**Six-axis arm for machine tending, 6 kg**

**Who needs it, and why**
- Small machine shops, training workshops and labs order from our catalogue. They want an arm that loads a lathe or mill and looks after itself between lessons or shifts.
- A school technician must be able to replace a worn joint drive without soldering.

**Product**
- A bench-mounted industrial robot arm with six axes. Its 200 V servo drives stand in a separate cabinet.
- Volume: 1,000 a year.

**Performance**
- Payload 6 kg anywhere in reach, with its centre up to 80 mm beyond the tool face, or 100 mm beside the last axis. Allow for lifting at 2 g.
- Reach at least 700 mm from the base axis to the tool face.
- Base rotation at least 300°.
- Base, shoulder and elbow at least 200°/s; wrist axes at least 250°/s.
- Returns to a point within ±0.05 mm.

**Size and mass**
- No more than 40 kg.
- The base, with its connectors but no cables, fits 320 × 250 mm of bench.

**Safety**
- The load must not drop when power fails.
- If control fails at full speed and load, the base, shoulder and elbow must be stopped mechanically before links collide.
- Joint positions are kept while the power is off.

**Tools and services**
- Tool face to ISO 9409-1-31.5-4-M5.
- At the elbow: ten signal wires, switched air for three double-acting tools (4 mm hose) and one direct 6 mm air line, at 0.39 MPa.
- Supplied with an air gripper for oily round steel blanks, 25 mm across, 40 mm long and 0.15 kg. Its air comes from valves in the buyer's cell.

**Environment**
- Dry and indoors, on a level bench. No washing or coolant spray.

**Open**
- Processes and suppliers are for the designer to choose.

# The design

**What 6 kg at full stretch asks**

The shoulder (J2) is the hardest case. With the load's centre 80 mm beyond the flange, the payload alone asks 6 × 9.81 × 0.749 = 44 N m. With the links' own weight I estimate 85 N m at J2, 42 at J3, 10 at J4 and J5, and 6 at J6. Lifting at 2 g puts 6 × 9.81 × 3 = 177 N on the flange; I use 180 N.

**Design decisions**

1. **Put the shoulder 125 mm ahead of the base axis.** A shoulder on the base axis is simpler, but at any given reach its lever is 125 mm longer, which costs 6 × 9.81 × 0.125 = 7.4 N m at J2. The price is less room behind: the elbow meets the turret at J2 = −95.3°, so J2 is limited to −83°.

2. **Links of 270 and 310 mm, with the forearm's roll axis 75 mm above the elbow axis.** Reach is 125 + 270 + √(310² + 75²) = 714 mm to the wrist centre and 794 mm to the flange. If the roll axis crossed the elbow axis, the J4 motor would have to stand in front of the J3 motor. With 20 mm left for wiring, J4's output screws would then seat 168 mm from the elbow, past the J6 motor's rear at 160 mm. The offset lets the motors overlap, with 75 − 31 − 23 = 21 mm between their cases.

3. **Strain-wave gears on every axis.** At 794 mm, 0.05 mm is 0.2 arcmin. A planetary gear with 3 arcmin of play would move the tool 0.7 mm. Continuous torque is the lower of motor and gear:

| Axis | Motor, ratio | Needed, N m | Continuous / peak, N m |
|---|---|---|---|
| J1 | 400 W, 100:1 | acceleration only | 87 / 204 |
| J2 | 400 W, 120:1 | 85 | 87 / 217 |
| J3 | 200 W, 100:1 | 42 | 48 / 107 |
| J4 | 100 W, 80:1 | 10 | 19 / 56 |
| J5 | 80 W, 80:1 | 10 | 14 / 29 |
| J6 | 80 W, 50:1 | 6 | 7 / 23 |

   Crossed-roller bearings in the gears carry the links, helped at J5 by a ball bearing in the fork. Ramps at full reach are limited so that the size 25 gears see a mean of at most 140 N m and J1 a tilt of at most 258 N m.

4. **Make J1 to J4 closed units.** Gears built straight into the castings would save an adapter, but would open the grease at every repair. Here a turned 6061 adapter joins gear and hollow motor, and seals close both sides. The unit is tested on the bench and exchanged whole.

5. **Keep the wrist motors in the forearm.** A J6 motor in line ahead of the wrist axis would need 76 + 28.5 = 104.5 mm before the flange; now the flange face stands at 80 mm. The motors lie across the forearm, 86 and 130 mm behind the wrist. Belts drive J5 directly and J6 through a mitre pair. Tilting J5 also turns J6, which the controller corrects.

6. **Cast the six large pieces in A356-T6.** A thousand a year pays for metal moulds, and sand cores form the hollow links. Milling from solid would waste most of each block. Machined seats get 2.5 mm of stock. The upper arm stands on one side only, so its gear screws and wiring are reached from its open face.

7. **Let the base stop swing.** J1 travels ±170° and meets its stop at 171°. The stop needs about 12° to absorb the blow, so both ends together ask 342 + 24 = 366°, which a fixed block cannot give. A steel block on a 10 mm pivot tips into one of two urethane buffers. J2 and J3 have room for fixed anvils with a pad on either side.

8. **Run the harness through the joints.** Outside loops would snag on the machine. Acetal sleeves keep it off the spinning rotors. Posts lengthen the stretches that twist:
   - J1: 170° / 0.272 m = 625°/m
   - J2: 109° / 0.181 m = 602°/m
   - J3: 142.5° / 0.217 m = 657°/m

   A 3 mm hose bears 667°/m; all three come within a tenth of that, so its life in twist is to be tested. J4's straight stretch is only about 120 mm long and twists by 190° / 0.12 m = 1,583°/m, so only wires pass it; they bear 2,000. Two hoses from the cell, one for the gripper and one for a second tool, do run outside, in clips.

9. **Spread the bolt load on the foot.** Four M10 bolts stand on a 176 mm square. A 16 mm head over a 12 mm hole would press the casting with 43,000 / 88 = 489 MPa, against a yield of 185. Hardened 25 mm washers bring that to 114 MPa.

10. **Grip the blank in vees.** Jaws closed by air would let go when it fails, and it can fail with the power. So a spring closes them and air opens them. Lifting at 2 g pulls 4.4 N along the blank; with two 120° vees and a friction of 0.1 that asks 4.4 × √3 / (4 × 0.1) = 19 N a jaw. The spring gives 24 N, which holds 4 × 24 / √3 × 0.1 = 5.5 N. It rises to 30 N with the jaws open, where 0.39 MPa on the 16 mm piston gives 0.39 × 201 / 2 = 39 N a jaw. A rotary air feed-through behind the tool plate keeps the hose from winding up on J6.

**Making the pieces**

- Castings: gravity die cast, heat treated, milled, painted. Both gear seats of the upper arm are cut in one set-up, as are both J5 bores of the forearm.
- Round covers, domes, rear cap and side covers: ABS V0, injection moulded with draft.
- Plates, brackets and fingers: laser-cut steel (6061 for the tool plate), bent or drilled where needed. The volume does not pay for stamping tools.
- Adapters, seal caps and trunnion: turned 6061. Wrist shafts: 42CrMo4, turned, with ground bearing seats.
- Stop pads: sawn urethane. Cable sleeves: sawn acetal tube.
- Bought: motors, gears, bearings, belts, mitre gears, seals, valves, connectors, gripper, feed-through.

**Building and servicing the arm**

1. Build and test the four joint units.
2. Lower J1 into the base; fit its stop block, pivot and buffers.
3. Bolt on the turret, then fit the plug bracket, the J2 unit and the upper arm.
4. Fit J3 and J4 to the elbow housing, bolt it to the upper arm, and add the forearm.
5. Hold the wrist in the fork. Insert the J5 gear and the trunnion from opposite sides and draw them together with six M4 bolts.
6. Fit the wrist motors and tension the belts on slotted plates.
7. Thread both harnesses, already soldered to their sockets, and join them under the turret's dome.
8. Set the zeros: J1 to J4 at the gauge notches, J5 with a pin and J6 with a gauge on the flange. Then close the covers and fit the gripper.

Three plug housings are too wide for the sleeves on their way. Their contacts are latched in after threading, and an extraction tool frees them for a repair.

**Where the design stands against the brief**

The changes called for below before release are not yet in the model: it still has the smaller J1, J2, J3 and J5 gears and the wider J2 and J3 stops.

- **Payload:** holding torque met by estimate on J3 to J6. Not shown at J2: 85 of 87 N m leaves 2% on an estimate, so the links' weight has to be worked out from the model. Lifting at 2 g is **missed at full reach**, and for J5 wherever the hand is level: raising load and links alike would ask 3 × 85 = 255 N m of J2, 3 × 42 = 126 of J3 and 3 × 10 = 30 of J5, which peak at 217, 107 and 29, so the ramps are slower there. It would also tilt J1's gear with at least 255 + 177 × 0.125 = 277 N m, and that bears 258. Before release, J1, J2, J3 and J5 need larger gears, whose room and mass have to be worked out. Full-load cycles to be tested.
- **Reach:** met, 794 mm. With the closer J2 stops below it stays met if J2 can still lean to 41°: 125 + 270 × sin 41° + 319 + 80 = 701 mm.
- **Base rotation:** met by the arm, 340°. Whether the outside hoses follow over all of it is to be tested.
- **Speed:** set at 240°/s or more for J1 to J3 and 300°/s or more for the wrist. J3's motor must turn at 300 / 6 × 101 = 5,050 rpm, as a 100:1 gear works at 101:1 when its flexspline is held. To be tested. Missed at J3 past 150°, where the controller holds it to 60°/s near the shoulder. The closer J3 stops below do away with that stretch.
- **Repeatability:** to be tested.
- **Mass:** met, 34.7 kg with gripper.
- **Bench space:** met, about 277 × 212 mm.
- **Power failure:** met by calculation for the joints. J2's brake holds 2.2 × 121 = 266 N m, and J3 to J6 hold at least 2.5 times their need. J1 has no brake and relies on the level bench. Met by calculation at the gripper too: without air its spring gives 24 N a jaw, and 19 are needed. The valve in the buyer's cell must vent the hose when its current fails, so the manual asks for a normally closed 3/2 valve. Whether the spring holds an oily blank, and whether 0.39 MPa opens the jaws, is to be tested.
- **Mechanical stops:** J1 and J2 to be tested; J2's stroke ends only 0.3° before contact. **Missed at J3, alone and together with J2:** the forearm can meet the shoulder from 167°, before the pad is spent. The controller slows J3 to a fifth past 150°, which does not cover a control failure. Nor does a stop keep the rear cap off the turret when J2 is behind −60° and J3 below 50°; only the controller does. No stop keeps the wrist off the base either, though they touch at about 102 + 34 = 136 mm from the base axis: J2 at −60° and J3 at −105° put the wrist centre at 125 − 270 × sin 60° − 310 × sin 15° + 75 × cos 15° = −117 mm, and 110° and 140° put it at 125 + 270 × cos 20° − 310 × cos 20° + 75 × sin 20° = 113 mm. Before release, closer stops must halt J3 within −105° to 140°, clear of shoulder and mast, and J2 both ways before rear cap, forearm or hand can meet turret or base. The arm then folds less, so its pose for lifting has to be worked out anew. The estimated blow also takes the J2 and J3 gears to within 3% of their momentary limits, so it must be calculated again for the larger gears and closer stops.
- **Position memory:** two lithium cells in the base; to be tested.
- **Tool face:** met: four M5 holes on a 31.5 mm circle, a 20 H7 recess and a 5 H7 dowel hole in a 40 mm flange.
- **Services:** ten wires, six switched outlets and the direct line are present. The direct line runs through three hoses of 2 mm bore, so its flow is to be tested.
- **Gripper:** met by calculation. With it and its hose mast fitted, J3 is kept within −105° to 140° and J5 above −80° by the controller alone.
- **Drive replacement:** no soldering is needed. J1 to J4 are exchanged whole; the wrist gears have bonded hubs, so whether a school technician can change them is to be tested.
- **Environment:** met for dry rooms; the covers have no gaskets.

design.py (build123d, millimetres) builds the pieces and their assembly, and ends with product, the parts list, where each made piece names the folder of its shop programs. Its other words: bodies: what moves as one, the first standing still; joins: how the copies of a body hold; joints: a tree, each at 0 in the pose drawn; couples: gears, screws, belts and cables; order: each copy with the way it comes from, and how far; show: about six seconds of the product at work; stands: false if it is held, hung or bolted down; mounted: what a wall, door or bench holds; yearly: how many are made in a year; spec: the ratings, loads, sizes and flows of such a product; drives: what moves each axis; tools: tool points with their payload; harnesses: wires and cables with their ends, holds and runs, cut to length; tolerances: datums, sizes and fits that matter, by piece. Part 1 of 5:

FILE: design.py
"""Six-axis industrial arm, 6 kg payload: cast aluminium links, strain-wave gears, belt-driven forked wrist."""
import math
from collections import defaultdict, namedtuple
from functools import cache

from build123d import *


# ================================================================ sizes
SHOULDER_AHEAD, SHOULDER_HEIGHT, UPPER_ARM, ELBOW_OFFSET, FOREARM, FLANGE_REACH = 125, 335, 270, 75, 310, 80
POSE = {"J1": 48, "J2": 37, "J3": 113, "J4": -48, "J5": -67, "J6": -158}
LIMITS = {"J1": (-170, 170), "J2": (-83, 135), "J3": (-119, 166), "J4": (-190, 190), "J5": (-120, 120), "J6": (-360, 360)}
# These are the bare arm's. While the mast and the gripper are fitted, the controller keeps J3 within -105 and 140, and J5 above -80.
# With the shoulder 125 ahead, the elbow would meet the turret at J2 = -95.3; J2's rear stop has spent its stroke before that.
# With J2 behind -60 the controller keeps J3 above 50, and the rear cap off the turret. Past 150, near the shoulder, it runs J3 at a fifth of its speed.

ON_BASE = Rot(0, 0, -POSE["J1"])
ON_TURRET = Pos(0, 0, 0)
ON_ARM = Pos(SHOULDER_AHEAD, 0, SHOULDER_HEIGHT) * Rot(0, POSE["J2"] - 90, 0)
ON_ELBOW = ON_ARM * Pos(UPPER_ARM, 0, 0) * Rot(0, POSE["J3"], 0)
ON_FOREARM = ON_ELBOW * Pos(FOREARM, 0, ELBOW_OFFSET) * Rot(POSE["J4"], 0, 0)
ON_WRIST = ON_FOREARM * Rot(0, POSE["J5"], 0)
ON_FLANGE = ON_WRIST * Rot(POSE["J6"], 0, 0)

# ---- shop practice
STOCK, DRAFT, PRINT = 2.5, 1.2, 25  # machining stock, degrees of draft and length of a core print
SLIP, SEAT_PLAY, LEAD_IN, RUNNING_GAP = 0.03, 0.1, 0.5, 2  # off a spigot, off an adapter in its casting, chamfer, between links
PRESS, JOURNAL_FIT, HUB_PLAY, BEARING_PLAY = 0.015, 0.003, 0.01, 0.02  # on the trunnion (m5), on a journal (k4), off a close fit (g5), on a bearing seat (F6)
PITCH = {2: 0.4, 2.5: 0.45, 3: 0.5, 4: 0.7, 5: 0.8, 6: 1, 8: 1.25, 10: 1.5, 12: 1.75}
CLEARANCE = {2: 2.4, 2.5: 2.9, 3: 3.4, 4: 4.5, 5: 5.5, 6: 6.6, 8: 9, 10: 11, 12: 12.3}
COUNTERBORE = {2: 4.2, 2.5: 5, 3: 6, 4: 8.5}
CAP_HEAD = {2: (3.8, 1.5), 2.5: (4.5, 2), 3: (5.5, 2.5), 4: (7, 3), 5: (8.5, 4), 6: (10, 5), 10: (16, 8)}  # ISO 4762: head, key
BUTTON_HEAD = {2.5: (4.7, 1.3, 1.5), 3: (5.7, 1.65, 2), 4: (7.6, 2.2, 2.5), 8: (14, 4.4, 5)}  # ISO 7380: head, height, key
KEY, KEY_DEPTH, WRIST_KEY_L, UNIT_KEY_L = 2, 1.2, 6, 12  # DIN 6885 A; the thin hollow shafts take no larger section
GEAR_DOWEL, DOWEL_IN_GEAR, DOWEL_IN_CASTING = (3, 16), 7, 6
DOWEL_SLIP_D, DOWEL_SLOT_L = GEAR_DOWEL[0] + SLIP, 3.5  # a link is centred by its pilot; the dowel only clocks it, in a radial slot
TRUE_POSITION = 0.04  # zone of the pilots and dowel holes in the tool flange and the tool plate
# Mastering: at zero, a 4 mm gauge key enters the two notches of each of J1 to J4, a 3 mm pin passes the cheek into the wrist case,
# and a gauge on the flange's dowel hole lies square to the wrist case's milled side.
ZERO_NOTCH, ZERO_NOTCH_DEPTH, ZERO_PIN, ZERO_PIN_AT = (12, 4, 2), 3, 3, [(31, 0)]

# ---- end stops of J1 to J3, a degree past the limits. They take links, rotor and 6 kg at full speed and reach; a struck pad is changed, with its screw.
#        energy   stroke    force     in the urethane      in the castings   on the gear at worst, and what it bears for a moment
#   J1   97 J     12 deg    11.6 kN   41 MPa, 60 Shore D   120 MPa           330 of 369 N m
#   J2   73 J     11 deg    14.4 kN   47 MPa, 60 Shore D   60 MPa            390 of 395 N m
#   J3   35 J     10 deg    7.3 kN    22 MPa, 95 Shore A   110 MPa           187 of 191 N m
OVERTRAVEL, PAD_SCREW, PAD_ROOM, SEAT_CORNER = 1, 7, 4, 5.5  # degrees; from a pad's seated end to its screw; beside it, to bulge into
J1_STOP_R, J1_STOP_SEAT, STOP_LUG, STOP_BOSS, STOP_PIN, STOP_PIN_PROUD = 80, 193, (36, 116, 8), (34, 40), (16, 45), 12
STOP_BLOCK, STOP_KNOB, STOP_NECK, STOP_EYE = (53, 16, 19.05), 9, (7, 6, 10), 20  # pivot to knob, width, plate; neck: width, and its ends under the knob
STOP_PIVOT, STOP_PIVOT_AT, STOP_SLOT, STOP_CHEEKS = (10, 45), (-104, 0, 148), (42, 19.5, 7), [(56, 135), (100, 156)]  # cheeks: width, underside
PIVOT_PRESS = 0.02  # the pivot is a stock m6 pin, so its hole is reamed under size (N7)
BUFFER, BUFFER_H, BUFFER_FLOOR = (32, 20, 3), 24, 167
STOP_POCKET = STOP_BLOCK[1] + 2 * BUFFER[0], BUFFER[1] + 6, SEAT_CORNER
# A dog cast on the upper arm meets a pad on either side of an anvil cast on the housing. The pads are tangent to a circle of that radius, at the angle
# "spread" from the anvil, and their free ends stand "lead" before that point. dog: its two radii; notch: the zero notch on the upper arm
Stop = namedtuple("Stop", "radius anvil spread lead pad height floor dog notch")
J2_STOP = Stop(63.5, 140, 41, 6, (40, 15, 1.5), 23, 38, (56, 69.3), -90)
J3_STOP = Stop(70, -122, 20, 12, (28, 19, 1.5), 18, 48, (60.5, 80), 215)
DOG_GAP, TRACK_RADII, J2_ANVIL, J2_ANVIL_OFFSET = 1, (55, 70), 128, 23
J3_ANVIL, J3_SHELF = (28, 29, 4), (24, 52, 8)
J3_DOG_ROOT = [(50, 5), (50, -16), (80, -16), (80, 13)]  # its corner stands just outside the elbow's outline
EARTH_EAR, EARTH_INSET, EARTH_SUNK = (30, 16, 7.9), 7, 4

# ---- skins. A row: place along the link, from and to across, from and to the other way across,
#      fullness of each half (2 is an ellipse), lean of the section, rise toward the shoulder
BASE_ROWS = [(8, -104, 104, -104, 104, 2.35, 2.35), (27, -100.5, 100.5, -100.5, 100.5, 2.3, 2.3), (60, -102, 102, -102, 102, 2.15, 2.15),
             (130, -104.5, 104.5, -104.5, 104.5, 2, 2), (215, -104.5, 104.5, -104.5, 104.5, 2, 2)]
TURRET_ROWS = [(198, -104.5, 104.5, -104.5, 104.5, 2, 2, 0, 0), (220, -104.5, 104.5, -104.5, 104, 2, 2, 0.02, 0),
               (238, -104, 108, -103, 99, 2, 2, 0.07, 0), (251, -103, 114, -101, 84, 2, 2, 0.12, 0),
               (266, -102, 120, -98, 66, 2, 2, 0.16, 4), (288, -98, 124, -93, 59, 2, 2.1, 0.2, 20),
               (306, -92, 122, -87, 58, 2, 2.1, 0.22, 36), (316, -86, 112, -80, 56, 2, 2.1, 0.22, 40),
               (321, -76, 80, -66, 50, 2, 2, 0.22, 36), (324, -56, 10, -42, 34, 2, 2, 0.22, 36)]
TURRET_ROOM = [(216, -97, 97, -97, 97, 2, 2, 0), (234, -97, 99, -96, 93, 2, 2, 0.06), (246, -96, 104, -94, 79, 2, 2, 0.11),
               (262, -95, 110, -91, 60, 2, 2, 0.15), (287, -91, 116, -86, 52, 2, 2.1, 0.2), (303, -85, 114, -80, 51, 2, 2.1, 0.22),
               (310, -78, 110, -73, 49, 2, 2.1, 0.22)]
ARM_ROWS = [(30, -56, 52, -29, 29, 2.8, 2.8), (135, -53, 49, -29, 29, 2.8, 2.8), (255, -47, 43, -29, 29, 2.8, 2.8)]
ELBOW_ROWS = [(-101, -17, 16, -22, 22, 3, 3), (-98, -23, 23, -28, 28, 3, 3), (-90, -29, 28, -32, 32, 3, 3),
              (-76, -37, 31, -36, 36, 3, 3), (-57, -51, 35, -40, 40, 3, 3), (-26, -62, 41, -44, 44, 3, 3),
              (10, -62, 43, -45, 45, 3, 3), (45, -48, 43.5, -45, 45, 2.6, 2.8), (70, -44.5, 44, -44.5, 44.5, 2.1, 2.2),
              (95, -44, 44, -44, 44, 2, 2)]
ELBOW_ROOM = [(-62, -40, 27, -33, 33, 3, 3), (-26, -54, 34, -38, 38, 3, 3), (10, -54, 35, -39, 39, 3, 3),
              (45, -41, 35, -39, 39, 2.6, 2.7), (74, -37, 36, -38, 38, 2.1, 2.1)]
REAR_CAP_ROOM = [(-98.5, -16, 15, -21, 21, 3, 3), (-96, -21.5, 21, -26, 26, 3, 3), (-89, -27, 25.5, -29.5, 29.5, 3, 3),
                 (-75, -35, 28.5, -33.5, 33.5, 3, 3), (-56, -49, 32.5, -37.5, 37.5, 3, 3), (-24, -60, 39, -41.5, 41.5, 3, 3)]
FOREARM_ROWS = [(-228, -44, 44, -44, 44, 2, 2), (-195, -44, 44, -44, 44, 2, 2), (-175, -40, 40, -44, 44, 2.8, 2.8),
                (-155, -37, 37, -44.5, 44.5, 6, 6), (-130, -36.5, 36.5, -45, 45, 9, 9), (40, -36.5, 36.5, -45, 45, 9, 9)]

# ---- joint units J1 to J4: hollow strain-wave gear, adapter, hollow-shaft servomotor
Unit = namedtuple("Unit", "size ring_d ring_h ring_pcd out_d out_pcd length flex_r screw seat_d hub_d shaft_d shaft_bore seal_d "
                          "collar_d input_seal_d circlip sleeve_d sleeve_wall frame corner_d pilot_d motor_pcd motor_l encoder_d")
UNIT_25 = Unit(25, 110, 20, 102, 85, 77, 34, 31, 4, 92, 60, 30, 24, 40, 35, 45, (28.6, 35, 1.5), 22, 1.5, 76, 89, 50, 70, 88, 58)
UNIT_20 = Unit(20, 90, 17, 84, 70, 62, 29, 25, 3, 75, 50, 26, 21, 34, 30, 40, (24.9, 31, 1.2), 19, 1, 62, 73, 40, 56, 68, 48)
UNIT_17 = Unit(17, 80, 16, 74, 60, 54, 26.5, 21.5, 3, 60, 44, 20, 15.5, 28, 24, 32, (19, 24, 1.2), 14, 1, 46, 58, 30, 46, 66, 41)
ADAPTER_T, ADAPTER_SPIGOT, GEAR_PILOT, MOTOR_PILOT, MOTOR_GRIP = 6, 6, 2.5, 3, 8
CAP_T, CAP_GRIP, CAP_H, LINK_WALL, SEAT_WALL, SEAL_W, SLEEVE_STOP = 4, 1.8, 16, 8, 16, 5, 4
RING_SCREWS, OUTPUT_HOLES, WAVE_CAM, WAVE_HUB, WAVE_SUNK, SEAL_LEAD = 12, 16, 9, (4, 8), 5, (0.6, 1.5)
BUSH_SEAT, BUSH_H, BUSH_WALL, SLEEVE_GAP, SLEEVE_PRESS, SLEEVE_PLAY = 2.5, 4, 3, 1, 0.1, 0.4
PILLAR, PILLAR_HEIGHTS = (3.2, 8), {"Pillar": 50, "Short pillar": 20, "Spacer": 4}
ORING_CORD, ORING_GROOVE = 1.5, (2.4, 1.15)
BRAKE_L, ENCODER_L, ENCODER_FLANGE, SOCKET_H, PLUG_DEPTH = 16, 14, 2, 8, 6.2
POWER_PLUG, ENCODER_PLUG = (7, 10), (5.1, 8.1)  # Micro-Fit 3.0 2x3, rated 600 V, and DF11 2x3
TIE_T, TIE_RING, TIE_BORE, TIE_PCD, TIE_LEG, TIE_H, TIE_END, TIE_AT, TIE_W, TIE_NECK, TIE_NOTCH = 1.52, 42, 27, 35, 23, 13, 35, 30.5, 12, 7, 4
TIE_BAR_AT, TIE_BAR_END, TIE_BAR_BACK, TIE_POST_OFF, TIE_POST_AT, TIE_POST_H = 66, 70.5, 4, 6, 10, 14.5

# ---- base
FOOT, FOOT_T, FOOT_R, FOOT_BOLTS, BOLT_SEAT = 212, 18, 12, 176, 12
ANCHOR_WASHER = (10.5, 25, 4)  # DIN 7349, sunk in the foot: 43 kN of preload press the casting with 114 MPa
FOOT_DOWELS = [(70, 95), (70, -95)]
BASE_TOP, J1_SEAT, BASE_BORE, BASE_MOUTH = 204, 184, 195, 168
BOX_REAR, BOX_W, BOX_TOP = 152, 128, 136
PANEL_Z, PANEL_PITCH, PANEL, PANEL_T, PANEL_WINDOW, PANEL_SCREWS = 70, 60, (116, 59.5), 3.04, (96, 104), (107, 48)
BOTTOM_D, BOTTOM_T, BOTTOM_RECESS, BOTTOM_PCD = 192, 3.04, 6, 178
Socket = namedtuple("Socket", "flange screws screw shell_d height rear_d rear")
MOTOR_SOCKET, USER_SOCKET, SOCKET_FLANGE = Socket(46, 36, 3, 36, 21, 32, 9), Socket(22, 16, 2.5, 14, 9, 13, 5), 3
MOTOR_SOCKET_AT, SIGNAL_SOCKET_AT, USER_SOCKET_AT = (-23, 4), (12, 18), (35, 18)
AIR_AT, EARTH_AT, UNION_THREAD, LOOM_HOSE = [(36, -10), (13, -10)], (27, 2.5), 14, 3
AIR_BRANCHES, BRANCH_PITCH, BRANCH_W, BRANCH_H = {"Air branch": 2, "Triple air branch": 3}, 6.5, 9, 16
BOARD, BOARD_T, BOARD_AT, BOARD_HOLES, STANDOFF = (92, 44), 1.6, (0, -3), (84, 36), (4.2, 8)
CELLS_AT, CELL_PEGS, CELL_PEG_D = [(17, 9.5), (17, -9.5)], [(-2.75, -6), (-49.25, 6)], 2.65  # Keystone 2460 holders
EARTH_STUD, LOCK_WASHER, RING_LUG_T = (4, 10), (4.3, 8, 0.5), 0.8

# ---- turret
SHOULDER_R, SHOULDER_END, BARREL_END, J2_SEAT = 74, -92, 62, 42
TURRET_FOOT, LUG_REACH, LUG_W = BASE_TOP + RUNNING_GAP, 123, 24
GUSSET_HEEL, GUSSET_TOE, GUSSET_RISE = (76, 69), (119, 11), 59
DOME_AT, DOME_TILT, DOME_R, DOME_H, DOME_PCD, DOME_MOUTH, DOME_SCREWS = (-14, -9, 315), 12.4, 62, 27, 114, 98, (93, 213, 333)
SLING_BOLTS, SLING_FACE, SLING_WASHER = [(-14, 242), (8, 242)], -101, (8.4, 19, 2)
# The arm is lifted by one DIN 580 M8 eyebolt (140 kg). With J2 at 12, J3 at 140 and the other axes at 0, its centre of mass lies 85 under the seat.
EYEBOLT_AT, EYEBOLT_BOSS = (SHOULDER_AHEAD, 14, SHOULDER_HEIGHT + SHOULDER_R - 2.5), (22, 22)
J1_NOTCH = 90
# The plug bracket stands in the dome's mouth. Each plug pair: its type, its place and its panel cut-out; no two are alike.
PLUG_BRACKET, PLUG_BRACKET_T, PLUG_BRACKET_BORE, PLUG_BRACKET_EDGES = 92, 1.9, 20, (-16, 39)
PLUG_LEG_AT, PLUG_LEG_H, PLUG_TIE_AT, PLUG_TIE_SLOT = (-4, 44), 36, -32, (6, 2.5)
COUPLINGS = {"X1": ("Micro-Fit 2x4", (42, 28), (7.3, 13.3)), "X2": ("Micro-Fit 2x5", (46, 9), (7.3, 16.3)), "X3": ("CLIK-Mate 2x6", (42, -10), (7.4, 11.4)),
             "X4": ("DF11 2x5", (20, 28), (5.4, 12.4)), "X5": ("DF11 2x4", (20, 8), (5.4, 10.4))}
HOSE_UNION, HOSE_UNION_AT, HOSE_UNION_PCD, HOSE_UNION_NUT, LOOM_HOSES = (18, 10), (22, -17), 11, (22, 4), sum(AIR_BRANCHES.values())

# ---- round covers and moulded shells
SHOULDER_COVER, ELBOW_COVER = (141, 128), (109, 98)  # diameter, screw circle
COVER_H, COVER_WALL, COVER_LAND, SHELL, NOTCH = 5, 3, 6, 2.5, 7.5
ELBOW_DOME_H, ELBOW_DOME_R = 58, 24

# ---- upper arm
ARM_IN, ARM_OUT, ARM_WALL, ARM_HUBS = BARREL_END + RUNNING_GAP, 134, 6, (74, 59)
ARM_MID = (ARM_IN + ARM_OUT) / 2
SCOOP_AT, SCOOP_R = (151, -10, 36), 100

# ---- elbow housing
ELBOW_R, ELBOW_END, J3_SEAT, J4_SEAT = 57, -76, 52, 88
REAR_AT, REAR_TILT, REAR_MOUTH, REAR_SCREWS = (-48, 0, 71), 20, 73, (60, 58)
HATCH_Y, HATCH_T, HATCH_R, HATCH_SCREWS, HATCH_CORNER = -46, 1.52, 6, [(-18, 73), (41, 63), (41, 94)], (-8, 93)
HATCH_WINDOW, HATCH_WINDOW_AT = (42, 18, 7), (12, 82)
OUTLET_Z, OUTLET_X, OUTLET, OUTLET_T, OUTLET_WINDOW, OUTLET_SCREWS = 114, 19, (86, 46), 3.04, (79, 31, 4), (44, 38)
MANIFOLD, MANIFOLD_X, MANIFOLD_SCREWS, OUTLET_SOCKET_X = (54, 29, 15), 9, [(-7, 0), (31, -9)], -29.5
VALVE_PORTS, DIRECT_PORT, PORT_COLLARS = [(x, y) for x in (-1, 9, 19) for y in (-8, 8)], (30, 5), (7, 9)
MANIFOLD_INLETS, MANIFOLD_PLUG = [(-11, y) for y in (-11, -5.5, 0, 5.5, 11)], (-12, 0)

# ---- forearm
NECK_START, FORK_ROOT, FORK_IN, FORK_OUT, FORK_CAST, FORK_R, FORK_TIP = J4_SEAT + 1 - FOREARM, -57, 29, 40, 44.2, 35.5, 6
SIDE_COVER_REAR, SIDE_COVER_R, SIDE_COVER_H, SIDE_COVER_SCREWS = -172, 34.5, 18, [(x, s * z) for x, z in ((-159, 25), (-48, 29)) for s in (-1, 1)]
MOTOR_BAY, MOTOR_BAY_W, SIDE_WINDOW, SIDE_WINDOW_H, ROOT_PORT = (-176, -63), 61, (-166, -62), 43, (56, 56, 14)
ROOT_PLATE, ROOT_SCREWS = (70, 57, 3), [(31, 21), (-31, -21)]
BUMPER, BUMPER_STEM, BUMPERS = (8, 2), (3.4, 4), [(31, 0), (-31, 0)]  # the wrist's nose lands on them past 121 degrees
FOREARM_EARTH = (-135, -26.5)
GAUGE_PORTS, GAUGE_PORT_D = [(-144, 17), (-70, -17)], 10
MAST_AT, MAST_SEAT, MAST_W, MAST_T, MAST_H, MAST_FOOT, MAST_SCREWS = (-126, -20), 35, 64, 3.04, 104, 26, [(-16, 18), (16, 18)]
FITTINGS_BLOCK, COUPLING_BLOCK, BLOCK_HEIGHTS, BLOCK_SCREWS, BLOCK_GRIP = (76, 42, 32), (66, 32, 32), (33, 88), 48, 27

# ---- wrist drive
Cup = namedtuple("Cup", "size flange_d pcd body_d out_d out_pcd out_screw out_count flex_r pilot_d length flange_at")
CUP_17, CUP_14 = Cup(17, 62, 56, 48, 40, 32, 4, 8, 21, 46, 26.5, 0), Cup(14, 55, 49, 43, 36, 29, 2.5, 8, 18.5, 38, 28.5, 21.5)
J5_SCREW_COUNT, J6_SCREW_COUNT, SNOUT_ORING, END_FLOAT = 10, 8, 39, 0.2
CUP_FLANGE, CUP_HUB, CUP_PILOT, CUP_WAVE, CUP_WAVE_SCREW, INPUT_CAP_T = 5, 9, 2.5, (4, 16), 12.5, 4
J5_CAP_RIM, J5_CAP_HUB, WRIST_SEAL, THIN_CORD, THIN_GROOVE, J5_CAP_ORING = 3, 5, (10, 2), 1, (1.6, 0.78), 48
WRIST_MOTOR, WRIST_MOTOR_L, WRIST_BRAKE_L, WRIST_ENCODER_D, WRIST_MOTOR_PCD, WRIST_MOTOR_PILOT = 40, 76, 14, 24.5, 46, 30
J5_MOTOR_X, J6_MOTOR_X = -86, -130
MOTOR_PLATE, MOTOR_PLATE_T, MOTOR_PLATE_SCREWS, TENSION = (42, 61), 3.04, (20, 52), 2
PULLEY_TEETH, BELT_PITCH, BELT_W, BELT_T, BELT_CORD, PULLEY_AT, PULLEY_L = 28, 2, 6, 0.65, 0.25, 45.5, 9
PULLEY_R = PULLEY_TEETH * BELT_PITCH / math.tau - BELT_CORD
SHAFT_D, WAVE_BORE, SHAFT_COLLAR, SET_SCREW_L = 6, 8, 9, 4
SMALL_BEARING, FORK_BEARING = (6, 8.2, 13, 5), (40, 44, 52, 7)  # 686-2RS/C3 and 6808-2RS/C3: bore, split, outside, width
FORK_BEARING_AT, WAVE_WASHER, TRUNNION_HUB = 31.5, (47.5, 51.5, 1), (18, 3)
MITRE_TEETH, MITRE_MODULE, MITRE_MOUNT, MITRE_FACE, MITRE_HUB, MITRE_SCREW, MITRE_BACKLASH = 20, 1, 20, 4.5, 16, 16, 0.1
WRIST_R, WRIST_HALF, WRIST_BORE, NOSE_END = 34, 28, 23, 61
J6_GEAR_AT, SNOUT_BEARING_AT = NOSE_END - CUP_14.flange_at, 21
NOSE_FLOOR = J6_GEAR_AT - INPUT_CAP_T - ORING_GROOVE[1]

# ---- tool flange, ISO 9409-1-31.5-4-M5, and the gripper on it
FLANGE_D, FLANGE_T, FLANGE_PCD, FLANGE_RECESS, FLANGE_DOWEL, FLANGE_PILOT = 40, FLANGE_REACH - J6_GEAR_AT - CUP_14.length, 31.5, (20, 6), (5, 7), 1.5
TOOL_PLATE, TOOL_PLATE_T, TOOL_PLATE_X = (104, 50), 7.94, 10
GRIPPER, GRIPPER_X, GRIPPER_SCREWS = (40, 48, 24), 42, (18, 36)
JAW, JAW_AT, JAW_SLIDE, JAW_STROKE, FINGER_SCREWS = (16, 12, 6), 13, 14, 5, [(6, 0), (12.5, 0)]
# The workpiece is a steel blank, 25 across and 40 long, of 0.15 kg. Lifted at 2 g it pulls 4.4 N; oiled, it slides along the vees at 5.5 N and more.
FINGER, FINGER_TIP, FINGER_VEE = (40, 7, 9.53), (18, 2.5), (30, 4, 120)  # length, back, plate; start, step; place, depth, angle
FEED_HUB, FEED_RING, FEED_H, FEED_PORT, AIR_WAY = 43, 59, 16, -90, 2.5  # rotary air feed-through between flange and tool plate
FITTING_D, FITTING_NOSE, FITTING_THREAD, ELBOW_RISES, THIN_HOSE, GRIPPER_PORT = 8, 12, 3.5, (34, 12), 4, 16
P_CLIP_AT, P_CLIP = (-78, 20), (8, 1, 8)  # width, wall, from the screw to the hose
HOSE_CLIP, HOSE_CLIP_H, HOSE_PAIR, HOSE_D = (19, 19), 6.5, 2 * THIN_HOSE, 6
SHOULDER_CLIP, ARM_CLIP, ELBOW_CLIP = Pos(42, 25) * Rot(0, 0, -55), Pos(125, 0) * Rot(0, 0, -40), Pos(30, -90, -0.7) * Rot(8, 0, 0)


# ================================================================ modelling helpers
Cut = namedtuple("Cut", "note kind plane size depth spots above cored", defaults=(0, ((0, 0),), 0, 0))
Cut.__doc__ = """A machined feature, from above its plane to depth below it. size: a diameter or (length, width, corner); cored: the opening before the cut."""


def facing_x(x, y=0, z=0, way=1):
    return Plane((x, y, z), (0, 0, 1), (way, 0, 0))


def facing_y(y, x=0, z=0, way=1):
    return Plane((x, y, z), (1, 0, 0), (0, way, 0))


def facing_z(z, x=0, y=0, way=1):
    return Plane((x, y, z), (1, 0, 0), (0, 0, way))


def clocked(plane, angle, x=0, y=0):
    """The plane turned about its normal, and then shifted in itself."""
    return Plane(plane.location * Rot(0, 0, angle) * Pos(x, y))


def polar(radius, angle):
    return radius * math.cos(math.radians(angle)), radius * math.sin(math.radians(angle))


def ring(pcd, count, start=None):
    return [polar(pcd / 2, (180 / count if start is None else start) + 360 * k / count) for k in range(count)]


def corners(length, width, x=0, y=0):
    return [(x + i * length / 2, y + j * width / 2) for i, j in ((1, 1), (-1, 1), (-1, -1), (1, -1))]


def turned(profile, plane=Plane.XY, mode=Mode.ADD):
    """Revolves (radius, height) points about the plane's normal; a third number rounds that corner."""
    with BuildSketch(Plane(plane.location * Plane.XZ.location)) as section:
        with BuildLine():
            Polyline([point[:2] for point in profile], close=True)
        make_face()
        for r, z, radius in (point for point in profile if len(point) == 3):
            fillet(section.vertices().sort_by_distance((r, z, 0))[0], radius)
    revolve(section.sketch, Axis(plane.origin, plane.z_dir), mode=mode)


def broken(*profile):
    """A turned profile in which a third number chamfers that corner."""
    points = []
    for before, (r, z, *size), after in zip(profile[-1:] + profile, profile, profile[1:] + profile):
        shares = [(size[0] / math.dist((r, z), other[:2]), other) for other in (before, after)] if size else [(0, before)]
        points += [(r + (other[0] - r) * share, z + (other[1] - z) * share) for share, other in shares]
    return points


def prism(size, start, end, spots=((0, 0),), plane=Plane.XY, mode=Mode.ADD):
    """Extrudes a circle of that diameter, or a rectangle (length, width, corner), at each spot."""
    with BuildSketch(plane.offset(start)) as outline:
        with Locations(*spots):
            if not isinstance(size, tuple):
                Circle(size / 2)
            elif size[2:] == (size[1] / 2,):
                SlotOverall(*size[:2])
            elif len(size) == 3:
                RectangleRounded(*size)
            else:
                Rectangle(*size)
    extrude(outline.sketch, end - start, dir=plane.z_dir, mode=mode)


def hollow(size, start, end, spots=((0, 0),), plane=Plane.XY):
    prism(size, start, end, spots, plane, Mode.SUBTRACT)


def cutter(cut):
    """The metal that one machined feature takes away."""
    with BuildPart() as taken:
        if cut.kind == "track":
            width, radius, start, sweep = cut.size
            with BuildSketch(cut.plane):
                if sweep < 360:
                    SlotArc(Edge.make_circle(radius, start_angle=start, end_angle=start + sweep), width)
                else:
                    Circle(radius + width / 2)
                    Circle(radius - width / 2, mode=Mode.SUBTRACT)
            extrude(amount=-cut.depth, dir=cut.plane.z_dir)
        elif cut.kind in ("bore", "rough bore", "chamfer"):
            r = cut.size / 2
            turned([(0, 0), (r + LEAD_IN, 0), (r, -LEAD_IN), (r, -cut.depth), (0, -cut.depth)], cut.plane)
        else:
            prism(cut.size, cut.above, -cut.depth, cut.spots, cut.plane)
        if cut.kind in ("tap", "ream"):
            d, depth = pilot_hole(cut)
            prism(d, -cut.depth, -depth, cut.spots, cut.plane)
    return taken.part


def machine(cuts):
    if cuts:
        add([cutter(cut) for cut in cuts], mode=Mode.SUBTRACT)


def pilot_hole(cut):
    """Diameter and depth of the hole that is drilled for a tap or a reamer."""
    return (cut.size - PITCH[cut.size], cut.depth + 3 * PITCH[cut.size]) if cut.kind == "tap" else (round(cut.size - (0.2 if cut.size <= 13 else 0.5), 1), cut.depth + 1)


def oval(place, u0, u1, v0, v1, n0, n1, lean=0, rise=0, count=32):
    """The section of one row of a skin."""
    points = []
    for c, s in ring(2, count):
        n = n1 if c > 0 else n0
        r = (abs(c) ** n + abs(s) ** n) ** (-1 / n)
        u, v = r * abs(c) * (u1 if c > 0 else u0), r * abs(s) * (v1 if s > 0 else v0)
        ramp = min(max((u - 10) / 80, 0), 1)
        points.append(Vector(u, v, place + lean * u + rise * ramp * ramp * (3 - 2 * ramp)))
    return Wire([Edge.make_spline(points, periodic=True, parameters=list(range(count + 1)))])


def evenly(rows, count):
    """Rows at even steps, on curves that pass through the given ones without overshoot."""
    steps = [math.hypot(b[0] - a[0], max(abs(v - u) for u, v in zip(a[1:5], b[1:5]))) for a, b in zip(rows, rows[1:])]
    rates = [[(v - u) / h for u, v in zip(a, b)] for a, b, h in zip(rows, rows[1:], steps)]
    slopes = [rates[0], *([2 * p * q / (p + q) if p * q > 0 else 0 for p, q in zip(a, b)] for a, b in zip(rates, rates[1:])), rates[-1]]
    for i in range(count):
        s, k = i * sum(steps) / (count - 1), 0
        while k < len(steps) - 1 and s > steps[k]:
            s, k = s - steps[k], k + 1
        t, h = s / steps[k], steps[k]
        yield [(1 + 2 * t) * (1 - t) ** 2 * a + t * (1 - t) ** 2 * h * p + t * t * (3 - 2 * t) * b + t * t * (t - 1) * h * q
               for a, b, p, q in zip(rows[k], rows[k + 1], slopes[k], slopes[k + 1])]


def lofted(rows, plane=Plane.XY, count=20):
    return Solid.make_loft([plane * oval(*row) for row in evenly(rows, count)])


def barrel(plane, radius, start, end):
    """A joint's housing, drafted both ways from the plane."""
    slope = math.tan(math.radians(1.5))
    with BuildSketch(Plane(plane.location * Plane.XZ.location)) as section:
        with BuildLine():
            side = Bezier((radius + start * slope, start), (radius, 0), (radius - end * slope, end), weights=[1, 16, 1])
            Polyline(side @ 1, (0, end), (0, start), side @ 0)
        make_face()
    revolve(section.sketch, Axis(plane.origin, plane.z_dir))


def drafted(parting, xs, ys, half, edge=0, corner=0, draft=DRAFT):
    """A block on the parting plane that narrows to both sides of it."""
    with BuildPart() as block:
        with BuildSketch(parting):
            with Locations((sum(xs) / 2, sum(ys) / 2)):
                Rectangle(xs[1] - xs[0], ys[1] - ys[0])
        extrude(amount=half, both=True, taper=draft)
        ends = block.faces().sort_by(Axis(parting.origin, parting.z_dir))
        rims = ends[0].edges() + ends[-1].edges()
        if edge or corner:
            fillet(rims if edge else rims.filter_by(Axis(parting.origin, parting.y_dir)), edge or corner)
    return block.part


def blend(part, body, radius):
    """Joins a body to the part with a fillet."""
    before = part.part
    add(body)
    fillet(new_edges(before, body, combined=part.part), radius)


def core_print(radius, start, way=1):
    """The end of a round core's profile, outside the casting."""
    return [(radius, start), (radius - 2, start + way * PRINT), (0, start + way * (PRINT + radius / 5))]


# ================================================================ where the joint units meet the castings
J1_PLANE, J1_ON_TURRET = clocked(facing_z(J1_SEAT), 90), clocked(facing_z(J1_SEAT), 180)
J2_PLANE, J2_ON_ARM = clocked(facing_y(J2_SEAT, SHOULDER_AHEAD, SHOULDER_HEIGHT), 150), facing_y(J2_SEAT)
J3_PLANE, J3_ON_ARM = clocked(facing_y(J3_SEAT), -90), clocked(facing_y(J3_SEAT, UPPER_ARM), 180)
J4_PLANE, J4_ON_FOREARM = clocked(facing_x(J4_SEAT, 0, ELBOW_OFFSET), 180), clocked(facing_x(J4_SEAT - FOREARM), -90)


def output_face(unit):
    return ADAPTER_T + unit.length


def over_ring(unit):
    """Height that clears the heads of the gear's screws."""
    return ADAPTER_T + unit.ring_h + unit.screw + RUNNING_GAP


def link_face(unit):
    """Where the output screws bear inside the driven link."""
    return output_face(unit) + CAP_T + LINK_WALL


def output_screws(unit):
    """A key that comes through the fork reaches twelve of J4's sixteen holes."""
    return [spot for k, spot in enumerate(ring(unit.out_pcd, OUTPUT_HOLES, 0)) if k % 4 or unit != UNIT_17]


def seat_dowel(unit):
    return [(-unit.ring_pcd / 2, 0)]


def output_dowel(unit):
    return [polar(unit.out_pcd / 2, 180 / OUTPUT_HOLES)]


def gear_recess(unit):
    """At the shoulder it is deep, and leaves room for the collet nut."""
    return unit.ring_d + (1 if unit == UNIT_20 else 7)


def seat_cuts(unit, plane, rim=0):
    recess, cored = gear_recess(unit), unit.seat_d - 2 * STOCK
    wall = [Cut("recess for the gear", "pocket", plane.offset(STOCK), recess, above=rim, cored=recess - 2 * STOCK)] if rim else []
    return [*wall, Cut("seat of the adapter", "pocket", plane, recess + (0 if rim else 5), above=STOCK + 1.5, cored=cored),
            Cut("bore for the adapter, H7", "bore", plane, unit.seat_d, SEAT_WALL + 1, cored=cored),
            Cut("gear screws", "tap", plane, unit.screw, 2 * unit.screw + 3, ring(unit.ring_pcd, RING_SCREWS)),
            Cut("dowel of the gear, H7", "ream", plane, GEAR_DOWEL[0], DOWEL_IN_CASTING, seat_dowel(unit))]


def seat_core(unit, plane, rim):
    bore, recess = unit.seat_d / 2 - STOCK, gear_recess(unit) / 2 - STOCK
    turned([(0, -SEAT_WALL - 2), (bore, -SEAT_WALL - 2), (bore, STOCK), (recess, STOCK, 2), *core_print(recess, rim + STOCK + 1)], plane)


def output_cuts(unit, plane, rim):
    floor, cored = output_face(unit) + CAP_T, unit.hub_d + 1 - 2 * STOCK
    at = lambda z: plane.offset(z).reverse()
    return [Cut("recess over the gear", "pocket", at(rim), unit.ring_d + 2, over_ring(unit) - rim - STOCK, cored=unit.ring_d + 2 - 2 * STOCK),
            Cut("floor of the recess", "pocket", at(over_ring(unit)), unit.ring_d + 2, above=STOCK, cored=unit.out_d - 2 * STOCK),
            Cut("pilot of the gear output, H7", "bore", at(over_ring(unit)), unit.out_d, floor - over_ring(unit), cored=cored),
            Cut("opening for the seal cap", "pocket", at(floor), unit.hub_d + 1, LINK_WALL + 2, cored=cored),
            Cut("output screws", "drill", at(floor), CLEARANCE[unit.screw], LINK_WALL + 2, output_screws(unit)),
            Cut("slot for the dowel of the output", "pocket", clocked(at(floor), -180 / OUTPUT_HOLES, unit.out_pcd / 2),
                (DOWEL_SLOT_L, DOWEL_SLIP_D, DOWEL_SLIP_D / 2), DOWEL_IN_CASTING),
            Cut("seat of the screw heads", "back", at(link_face(unit)), unit.out_pcd + 2 * unit.screw + 0.5, 4, cored=unit.hub_d + 1)]


def output_core(unit, plane, rim):
    hole, pilot, recess = (unit.hub_d + 1) / 2 - STOCK, unit.out_d / 2 - STOCK, unit.ring_d / 2 + 1 - STOCK
    floor, step, inside = output_face(unit) + CAP_T - STOCK, over_ring(unit) - STOCK, link_face(unit) + 4
    turned([(0, inside), (hole, inside), (hole, floor), (pilot, floor, 2), (pilot, step), (recess, step, 2), *core_print(recess, rim - STOCK - 1, -1)], plane)


def output_boss(unit, plane, reach):
    """Leaves the metal round a gear's output standing in the room of a link."""
    top, low = link_face(unit) + 1.5, over_ring(unit) + 7
    turned([(0, top), (unit.out_d / 2 + 5, top, 3), (unit.out_d / 2 + 7, low, 3), (reach, low), (reach + 6, low - 20), (0, low - 20)], plane, Mode.SUBTRACT)


def cover_cuts(cover, plane, start=90):
    d, pcd = cover
    return [Cut("seat of the cover", "face", plane, d + 8, above=STOCK + 1, cored=pcd - 2 * COVER_LAND),
            Cut("cover screws", "tap", plane, 3, 7, ring(pcd, 3, start))]


def barrel_room(cover, plane, radius, depth):
    """The room under a round cover, with the land for its screws."""
    mouth = cover[1] / 2 - COVER_LAND
    turned([(0, -depth), (radius, -depth, 4), (radius, -14, 3), (mouth, -10), *core_print(mouth, STOCK + 1)], plane)


def earth_seat(cover, plane, angle):
    """Where an earth lead is screwed on, just inside a round cover; x points to the middle."""
    return clocked(plane.offset(-EARTH_SUNK), angle + 180, COVER_LAND + EARTH_INSET - cover[1] / 2)


def earth_ear(seat):
    hollow(EARTH_EAR, -9, 1.5, [((EARTH_EAR[1] - EARTH_EAR[0]) / 2, 0)], seat)


def earth_cuts(seat):
    return [Cut("bare seat of the earth lug", "spot", seat, 12, above=2), Cut("earth screw", "tap", seat, 4, 10.5)]


def zero_notch(plane, radius, angle):
    return Cut("zero notch", "pocket", clocked(plane, angle, radius), ZERO_NOTCH, ZERO_NOTCH_DEPTH)


def pad_ends(stop, axis, turns=(0, 0)):
    """On the floor at the free ends of both pads; x points along the pad. turns: as seen from the upper arm, when it has turned so far."""
    return [clocked(clocked(axis.offset(stop.floor), stop.anvil + way * stop.spread - turn, stop.radius), -way * 90, -stop.lead) for way, turn in zip((1, -1), turns)]


def pad_seats(stop, axis):
    return [clocked(end, 0, stop.pad[0] / 2) for end in pad_ends(stop, axis)]


def pad_screw(pad):
    return [(pad[0] / 2 - PAD_SCREW, 0)]


def pad_tap(pad, seat):
    return Cut("screw of a stop pad", "tap", seat, 3, 8, pad_screw(pad))


def boss(size, top, height):
    """A round or rectangular boss that widens from its top toward the parting."""
    with BuildSketch(top) as outline:
        RectangleRounded(*size) if isinstance(size, tuple) else Circle(size / 2)
    extrude(outline.sketch, -height, taper=-1.5)


# ================================================================ base
PANEL_PLANE = Plane((-BOX_REAR, 0, PANEL_Z), (0, -1, 0), (-1, 0, 0))
BOTTOM_PLANE, STOP_PLANE = facing_z(BOTTOM_RECESS, way=-1), clocked(facing_z(BUFFER_FLOOR, -J1_STOP_R), 90)
PIVOT_PLANE, BUFFER_SEATS = facing_x(*STOP_PIVOT_AT, way=-1), [clocked(STOP_PLANE, angle, (STOP_BLOCK[1] + BUFFER[0]) / 2) for angle in (0, 180)]
BASE_CUTS = [
    Cut("mounting face", "face", facing_z(0, (FOOT / 2 - BOX_REAR) / 2, way=-1), (FOOT / 2 + BOX_REAR + 12, FOOT + 6), above=2 * STOCK),
    Cut("recess for the bottom plate", "pocket", BOTTOM_PLANE, BOTTOM_D + 1, above=BOTTOM_RECESS, cored=BASE_MOUTH),
    Cut("bottom plate screws", "tap", BOTTOM_PLANE, 4, 7.5, ring(BOTTOM_PCD, 4)),
    Cut("locating dowels, H7", "ream", facing_z(0, way=-1), 6, 8, FOOT_DOWELS),
    Cut("reference edge", "face", facing_x(FOOT / 2 - 2, 0, FOOT_T / 2), (FOOT_T + 12, FOOT), above=STOCK + 1),
    Cut("top rim", "face", facing_z(BASE_TOP), BASE_BORE + 20, above=2 * STOCK + 1, cored=BASE_BORE),
    *seat_cuts(UNIT_25, J1_PLANE),
    Cut("top of the stop lug", "pocket", facing_z(J1_STOP_SEAT), BASE_BORE + 2 * STOCK, above=BASE_TOP - J1_STOP_SEAT, cored=2 * J1_STOP_R - STOP_LUG[0]),
    Cut("pocket for the stop block and its buffers", "pocket", STOP_PLANE, STOP_POCKET, above=J1_STOP_SEAT - BUFFER_FLOOR),
    Cut("slot for the stop block", "pocket", STOP_PLANE, STOP_SLOT, BUFFER_FLOOR - STOP_CHEEKS[0][1] + 1, above=STOCK),
    *[pad_tap(BUFFER, seat) for seat in BUFFER_SEATS],
    zero_notch(facing_z(BASE_TOP), BASE_ROWS[-1][2] - 2.5, J1_NOTCH),
    Cut("seats of the anchor washers", "spot", facing_z(BOLT_SEAT), ANCHOR_WASHER[1] + 1, spots=corners(FOOT_BOLTS, FOOT_BOLTS), above=FOOT_T - BOLT_SEAT),
    Cut("anchor bolts", "drill", facing_z(0, way=-1), 12, FOOT_T + 1, corners(FOOT_BOLTS, FOOT_BOLTS)),
    Cut("seat of the connector plate and the battery cover", "face", PANEL_PLANE, (BOX_W + 4, BOX_TOP + 16), above=2 * STOCK),
    Cut("their screws", "tap", PANEL_PLANE, 4, 8, corners(*PANEL_SCREWS, 0, -PANEL_PITCH / 2) + corners(*PANEL_SCREWS, 0, PANEL_PITCH / 2)),
    Cut("pivot of the stop block, N7", "ream", PIVOT_PLANE, STOP_PIVOT[0] - PIVOT_PRESS, STOP_PIVOT[1] + 1, above=1)]


@cache
def base_skin():
    with BuildPart() as skin:
        add(lofted(BASE_ROWS, count=22))
        add(drafted(Plane.XZ, (-200, 200), (-20, BASE_TOP + 2 * STOCK), 120), mode=Mode.INTERSECT)
        blend(skin, drafted(Plane.XZ, (-FOOT / 2 - 1, FOOT / 2 + 1), (-2 * STOCK + 0.5, FOOT_T), FOOT / 2, corner=FOOT_R), 3)
        add(drafted(Plane.XZ, (-BOX_REAR - STOCK - 1, -70), (-STOCK - 0.5, BOX_TOP), BOX_W / 2, edge=6))
    return skin.part


@cache
def base_core():
    bore, mouth, seat, deck = BASE_BORE / 2, BASE_MOUTH / 2, UNIT_25.seat_d / 2 - STOCK, J1_SEAT - 10
    with BuildPart() as core:
        turned([*core_print(mouth, -2 * STOCK, -1)[::-1], (mouth, 15), (bore - 5, 20, 4), (bore, 130), (bore, deck + 2, 6), (seat, deck - 3),
                (seat, J1_SEAT + STOCK), (bore, J1_SEAT + STOCK, 4), *core_print(bore, BASE_TOP + 2 * STOCK + 1)])
        hollow(STOP_LUG, J1_SEAT, J1_STOP_SEAT + 1.5, [(-J1_STOP_R - 2, 0)])
        for width, underside in STOP_CHEEKS:
            hollow((STOP_PIVOT[1], width, 8), underside, J1_SEAT, [(STOP_PIVOT_AT[0] + STOP_PIVOT[1] / 2, 0)])
        for (length, width, _), floor in ((STOP_POCKET, BUFFER_FLOOR + STOCK), (STOP_SLOT, STOP_CHEEKS[0][1] - 1)):
            prism((width - 2 * STOCK, length - 2 * STOCK, 4), floor, BASE_TOP, [(-J1_STOP_R, 0)])
        add(drafted(Plane.XZ, (-BOX_REAR - PRINT, -60), (PANEL_Z - PANEL_WINDOW[1] / 2, PANEL_Z + PANEL_WINDOW[1] / 2 + 1), PANEL_WINDOW[0] / 2, edge=5))
    return core.part


def make_base():
    with BuildPart() as base:
        add(base_skin())
        add(base_core(), mode=Mode.SUBTRACT)
        machine(BASE_CUTS)
    return base.part


# ================================================================ turret
DOME_PLANE = Plane(Pos(*DOME_AT) * Rot(0, -DOME_TILT, 0))
SHOULDER_PLANE, SLING_PLANE = facing_y(SHOULDER_END, SHOULDER_AHEAD, SHOULDER_HEIGHT, -1), facing_y(SLING_FACE, way=-1)
SHOULDER_RIM, EYEBOLT_PLANE = facing_y(BARREL_END, SHOULDER_AHEAD, SHOULDER_HEIGHT), Plane(Pos(*EYEBOLT_AT))
TURRET_EARTH, J2_SEATS = earth_seat(SHOULDER_COVER, SHOULDER_PLANE, 270), pad_seats(J2_STOP, SHOULDER_RIM.offset(-BARREL_END))
J2_ANVIL_TOP, STOP_PIN_PLANE = clocked(SHOULDER_RIM.offset(STOCK), J2_STOP.anvil, J2_ANVIL_OFFSET), facing_z(TURRET_FOOT, J1_STOP_R, way=-1)
DOME_SPOTS = [polar(DOME_PCD / 2, angle) for angle in DOME_SCREWS]


def j2_track_cuts():
    """The dog's track round the gear ends in the two pockets of the pads; the anvil stands between them."""
    (inner, outer), (length, width, _), depth = TRACK_RADII, J2_STOP.pad, BARREL_END - J2_STOP.floor
    end, wide = length / 2 - 1, width + 2 * PAD_ROOM
    narrow, arc = J2_STOP.radius + wide / 2 - inner, (J2_STOP.anvil + J2_STOP.spread, 360 - 2 * J2_STOP.spread)
    return [Cut("track of the dog", "track", SHOULDER_RIM, (outer - inner, (outer + inner) / 2, *arc), depth),
            *[cut for seat, way in zip(J2_SEATS, (1, -1)) for cut in (
                Cut("pocket of a stop pad", "pocket", seat, (length + PAD_ROOM, narrow, SEAT_CORNER), 0, [(-PAD_ROOM / 2, way * (wide - narrow) / 2)], depth),
                Cut("flank of the anvil", "pocket", seat, (end, wide, SEAT_CORNER), 0, [((length - end) / 2, 0)], depth), pad_tap(J2_STOP.pad, seat))]]

TURRET_CUTS = [
    Cut("underside", "face", facing_z(TURRET_FOOT, way=-1), 2 * LUG_REACH + 6, above=2 * STOCK + 1, cored=UNIT_25.ring_d - 4),
    *output_cuts(UNIT_25, J1_ON_TURRET, TURRET_FOOT - J1_SEAT),
    Cut("J1 stop pin, H7", "ream", STOP_PIN_PLANE, STOP_PIN[0], STOP_PIN[1] - STOP_PIN_PROUD),
    zero_notch(facing_z(TURRET_FOOT, way=-1), BASE_ROWS[-1][2] - 2.5, -J1_NOTCH),
    Cut("end of the shoulder", "face", SHOULDER_RIM, J2_ANVIL + 2 * J2_ANVIL_OFFSET + 1, above=STOCK + 1, cored=UNIT_25.ring_d),
    *seat_cuts(UNIT_25, J2_PLANE, BARREL_END - J2_SEAT),
    *j2_track_cuts(),
    zero_notch(SHOULDER_RIM, SHOULDER_R - 1, -J2_STOP.notch - 90),
    *earth_cuts(TURRET_EARTH),
    *cover_cuts(SHOULDER_COVER, SHOULDER_PLANE),
    Cut("seats of the sling bolts", "spot", SLING_PLANE, 20, spots=SLING_BOLTS, above=4),
    Cut("sling bolts", "tap", SLING_PLANE, 8, 15, SLING_BOLTS),
    Cut("seat of the dome", "pocket", DOME_PLANE, 2 * DOME_R + 1, above=20, cored=DOME_MOUTH - 4),
    Cut("dome screws", "tap", DOME_PLANE, 3, 7, DOME_SPOTS),
    Cut("relief for the gate mark on its rim", "spot", DOME_PLANE, 6, 0.5, [(2.6 - DOME_R, 0)]),
    Cut("way for the driver to the J1 screws", "pocket", facing_z(DOME_AT[2]), UNIT_25.out_pcd + CAP_HEAD[4][0] + 0.5, 15, above=32, cored=DOME_MOUTH - 40),
    Cut("seat of the eyebolt", "spot", EYEBOLT_PLANE, 20, above=4),
    Cut("eyebolt", "tap", EYEBOLT_PLANE, 8, 15)]


def lug_gusset():
    """Blends the front lug into the skirt on both sides."""
    with BuildPart() as gusset:
        with BuildSketch(Plane.XY.offset(TURRET_FOOT - 4 * STOCK)):
            Polygon(*[(x, -y) for x, y in (GUSSET_HEEL, GUSSET_TOE)], GUSSET_TOE, GUSSET_HEEL, align=None)
        extrude(amount=SHOULDER_R)
        split(bisect_by=Plane(Pos(GUSSET_HEEL[0], 0, TURRET_FOOT) * Rot(0, -GUSSET_RISE, 0)), keep=Keep.BOTTOM)
    return gusset.part


@cache
def turret_skin():
    with BuildPart() as skin:
        barrel(Plane((SHOULDER_AHEAD, 0, SHOULDER_HEIGHT), (1, 0, 1), (0, 1, 0)), SHOULDER_R, SHOULDER_END - STOCK, BARREL_END + STOCK)
        blend(skin, lofted(TURRET_ROWS, count=30), 6)
        boss(J2_ANVIL, J2_ANVIL_TOP, BARREL_END + STOCK)
        add(drafted(Plane.XZ, (90, LUG_REACH), (190, SHOULDER_HEIGHT - 60), LUG_W / 2, edge=3, draft=3))
        add(lug_gusset())
        add(drafted(Plane.XZ, (-200, 300), (TURRET_FOOT - 2 * STOCK, 500), 120), mode=Mode.INTERSECT)
    return skin.part


@cache
def turret_core():
    with BuildPart() as core:
        add(lofted(TURRET_ROOM))
        output_boss(UNIT_25, J1_ON_TURRET, 62)
        hollow((2 * STOP_BOSS[0], STOP_BOSS[0], 16), 0, -STOP_BOSS[1], [(STOP_BOSS[0] / 2, 0)], STOP_PIN_PLANE)
        hollow(J2_ANVIL, J2_SEAT - SEAT_WALL - BARREL_END - STOCK, 0, plane=J2_ANVIL_TOP)
        hollow((44, 22, 10), 0, -12, [(sum(x for x, _ in SLING_BOLTS) / 2, SLING_BOLTS[0][1])], SLING_PLANE)
        output_core(UNIT_25, J1_ON_TURRET, TURRET_FOOT - J1_SEAT - STOCK)
        barrel_room(SHOULDER_COVER, SHOULDER_PLANE, SHOULDER_R - 8, J2_SEAT - SEAT_WALL - SHOULDER_END)
        earth_ear(TURRET_EARTH)
        hollow(EYEBOLT_BOSS[0], -EYEBOLT_BOSS[1], 0, plane=EYEBOLT_PLANE)
        seat_core(UNIT_25, J2_PLANE, BARREL_END - J2_SEAT)
        turned([(0, -16), (DOME_MOUTH / 2, -16), *core_print(DOME_MOUTH / 2, 12)], DOME_PLANE)
    return core.part


def make_turret():
    with BuildPart() as turret:
        add(turret_skin())
        add(turret_core(), mode=Mode.SUBTRACT)
        machine(TURRET_CUTS)
    return turret.part


# ================================================================ upper arm
ARM_ENDS = [(UNIT_25, J2_ON_ARM, SHOULDER_COVER, facing_y(ARM_OUT), ARM_HUBS[0]), (UNIT_20, J3_ON_ARM, ELBOW_COVER, facing_y(ARM_OUT, UPPER_ARM), ARM_HUBS[1])]
ARM_EARTH = earth_seat(SHOULDER_COVER, facing_y(ARM_OUT), 55)
# each dog with its joint's axis, and the arm's angles against the housing at which it meets the pads
J2_DOG = J2_STOP, facing_y(0), (LIMITS["J2"][0] - 90 - OVERTRAVEL, LIMITS["J2"][1] - 90 + OVERTRAVEL)
J3_DOG = J3_STOP, facing_y(0, UPPER_ARM), (-LIMITS["J3"][1] - OVERTRAVEL, -LIMITS["J3"][0] + OVERTRAVEL)


def dog_arc(stop, axis, turns):
    """The angle of the dog's middle on the upper arm, and half of the angle that it fills."""
    return stop.anvil + 180 - sum(turns) / 2, 180 - stop.spread - (turns[1] - turns[0]) / 2 - math.degrees(math.atan(stop.lead / stop.radius))


def dog_tip(stop, axis, turns):
    return clocked(axis.offset(stop.floor + DOG_GAP), 0, *polar(sum(stop.dog) / 2, dog_arc(stop, axis, turns)[0])).reverse()


def dog_cuts(stop, axis, turns, root):
    """Each flank lies flat on its pad when they meet."""
    height = root - stop.floor - DOG_GAP
    return [Cut("tip of the dog", "face", dog_tip(stop, axis, turns), (70, 70), above=STOCK + 1),
            *[Cut("flank of the dog", "pocket", end.offset(root - stop.floor).reverse(), (20, 37, SEAT_CORNER), 0, [(10, 0)], height) for end in pad_ends(stop, axis, turns)]]


def hub_cuts():
    """The inner faces of both hubs are cut round their dogs."""
    (middle, half), (inner, outer), tip, lane, past = dog_arc(*J2_DOG), J2_STOP.dog, J2_STOP.floor + DOG_GAP, 20, 14
    beside, clear = (-middle - half - past, 2 * (half + past)), (-middle + half + past, 360 - 2 * (half + past))
    return [Cut("inner face of the shoulder hub", "track", facing_y(ARM_IN - STOCK, way=-1), (lane, (inner + ARM_HUBS[0]) / 2, *clear), STOCK),
            *[Cut("side of the dog", "track", facing_y(tip, way=-1), (lane, radius, *beside), ARM_IN - tip) for radius in (inner - lane / 2, outer + lane / 2)],
            Cut("inner face of the elbow hub", "pocket", facing_y(ARM_IN, UPPER_ARM, way=-1), 2 * J3_STOP.dog[0], above=ARM_IN - J3_STOP.floor, cored=UNIT_20.ring_d - 8),
            *dog_cuts(*J2_DOG, ARM_IN), *dog_cuts(*J3_DOG, J3_STOP.floor + J3_STOP.height + STOCK)]


UPPER_ARM_CUTS = [
    *hub_cuts(),
    *[cut for (unit, plane, cover, outside, radius), stop in zip(ARM_ENDS, (J2_STOP, J3_STOP)) for cut in (
        *output_cuts(unit, plane, ARM_IN - STOCK - plane.origin.Y), *cover_cuts(cover, outside),
        zero_notch(outside.offset(ARM_IN - ARM_OUT).reverse(), radius - 1, stop.notch))],
    *earth_cuts(ARM_EARTH)]


def cast_dogs():
    """The shoulder's stands on the hub's face, and its inside is formed by the core; the elbow's grows out of the hub's side."""
    (middle, half), (inner, outer) = dog_arc(*J2_DOG), J2_STOP.dog
    with BuildSketch(clocked(facing_y(ARM_IN), middle)) as sector:
        with BuildLine():
            rim = CenterArc((0, 0), outer + STOCK + 0.7, -half - 4, 2 * (half + 4))
            Polyline(rim @ 1, (rim @ 1) * 0.65, (rim @ 0) * 0.65, rim @ 0)
        make_face()
    extrude(sector.sketch, J2_STOP.floor + DOG_GAP - STOCK - ARM_IN, taper=1.5)
    tip = J3_STOP.floor + DOG_GAP - STOCK
    with BuildSketch(clocked(facing_y(tip, UPPER_ARM), dog_arc(*J3_DOG)[0])) as root:
        Polygon(*J3_DOG_ROOT, align=None)
        fillet(root.vertices(), 4)
    extrude(root.sketch, ARM_MID - tip, taper=-1.5)


@cache
def upper_arm_skin():
    half = ARM_OUT - ARM_MID + STOCK
    with BuildPart() as skin:
        barrel(Plane((0, ARM_MID, 0), (-1, 0, 0), (0, 1, 0)), ARM_HUBS[0], -half, half)
        barrel(facing_y(ARM_MID, UPPER_ARM), ARM_HUBS[1], -half, half)
        blend(skin, lofted(ARM_ROWS, facing_x(0, ARM_MID), 6), 5)
        with Locations(SCOOP_AT):  # the scoop clears the turret when the arm leans back
            Sphere(SCOOP_R, mode=Mode.SUBTRACT)
        cast_dogs()
    return skin.part


@cache
def upper_arm_core():
    rows = [(x, u0 + ARM_WALL, u1 - ARM_WALL, v0 + ARM_WALL, v1 - ARM_WALL, *full) for x, u0, u1, v0, v1, *full in ARM_ROWS]
    with BuildPart() as core:
        add(lofted(rows, facing_x(0, ARM_MID), 6))
        with Locations(SCOOP_AT):
            Sphere(SCOOP_R + ARM_WALL, mode=Mode.SUBTRACT)
        for unit, plane, cover, outside, radius in ARM_ENDS:
            barrel_room(cover, outside, radius - 7, ARM_OUT - ARM_IN - 8)
            output_boss(unit, plane, radius - 5)
            output_core(unit, plane, ARM_IN - plane.origin.Y)
        earth_ear(ARM_EARTH)
    return core.part


def make_upper_arm():
    with BuildPart() as arm:
        add(upper_arm_skin())
        add(upper_arm_core(), mode=Mode.SUBTRACT)
        machine(UPPER_ARM_CUTS)
    return arm.part


# ================================================================ elbow housing
ELBOW_PLANE, HATCH_PLANE, OUTLET_PLANE = facing_y(ELBOW_END, way=-1), facing_y(HATCH_Y, way=-1), facing_z(OUTLET_Z, OUTLET_X)
REAR_PLANE, ROLL_LINE = Plane(Pos(*REAR_AT) * Rot(0, REAR_TILT - 90, 0)), facing_x(0, 0, ELBOW_OFFSET)
ELBOW_RIM, ELBOW_EARTH = facing_y(BARREL_END), earth_seat(ELBOW_COVER, ELBOW_PLANE, 170)
J3_SEATS, J3_FLOOR = pad_seats(J3_STOP, facing_y(0)), clocked(facing_y(J3_STOP.floor), J3_STOP.anvil, J3_STOP.radius - PAD_ROOM)
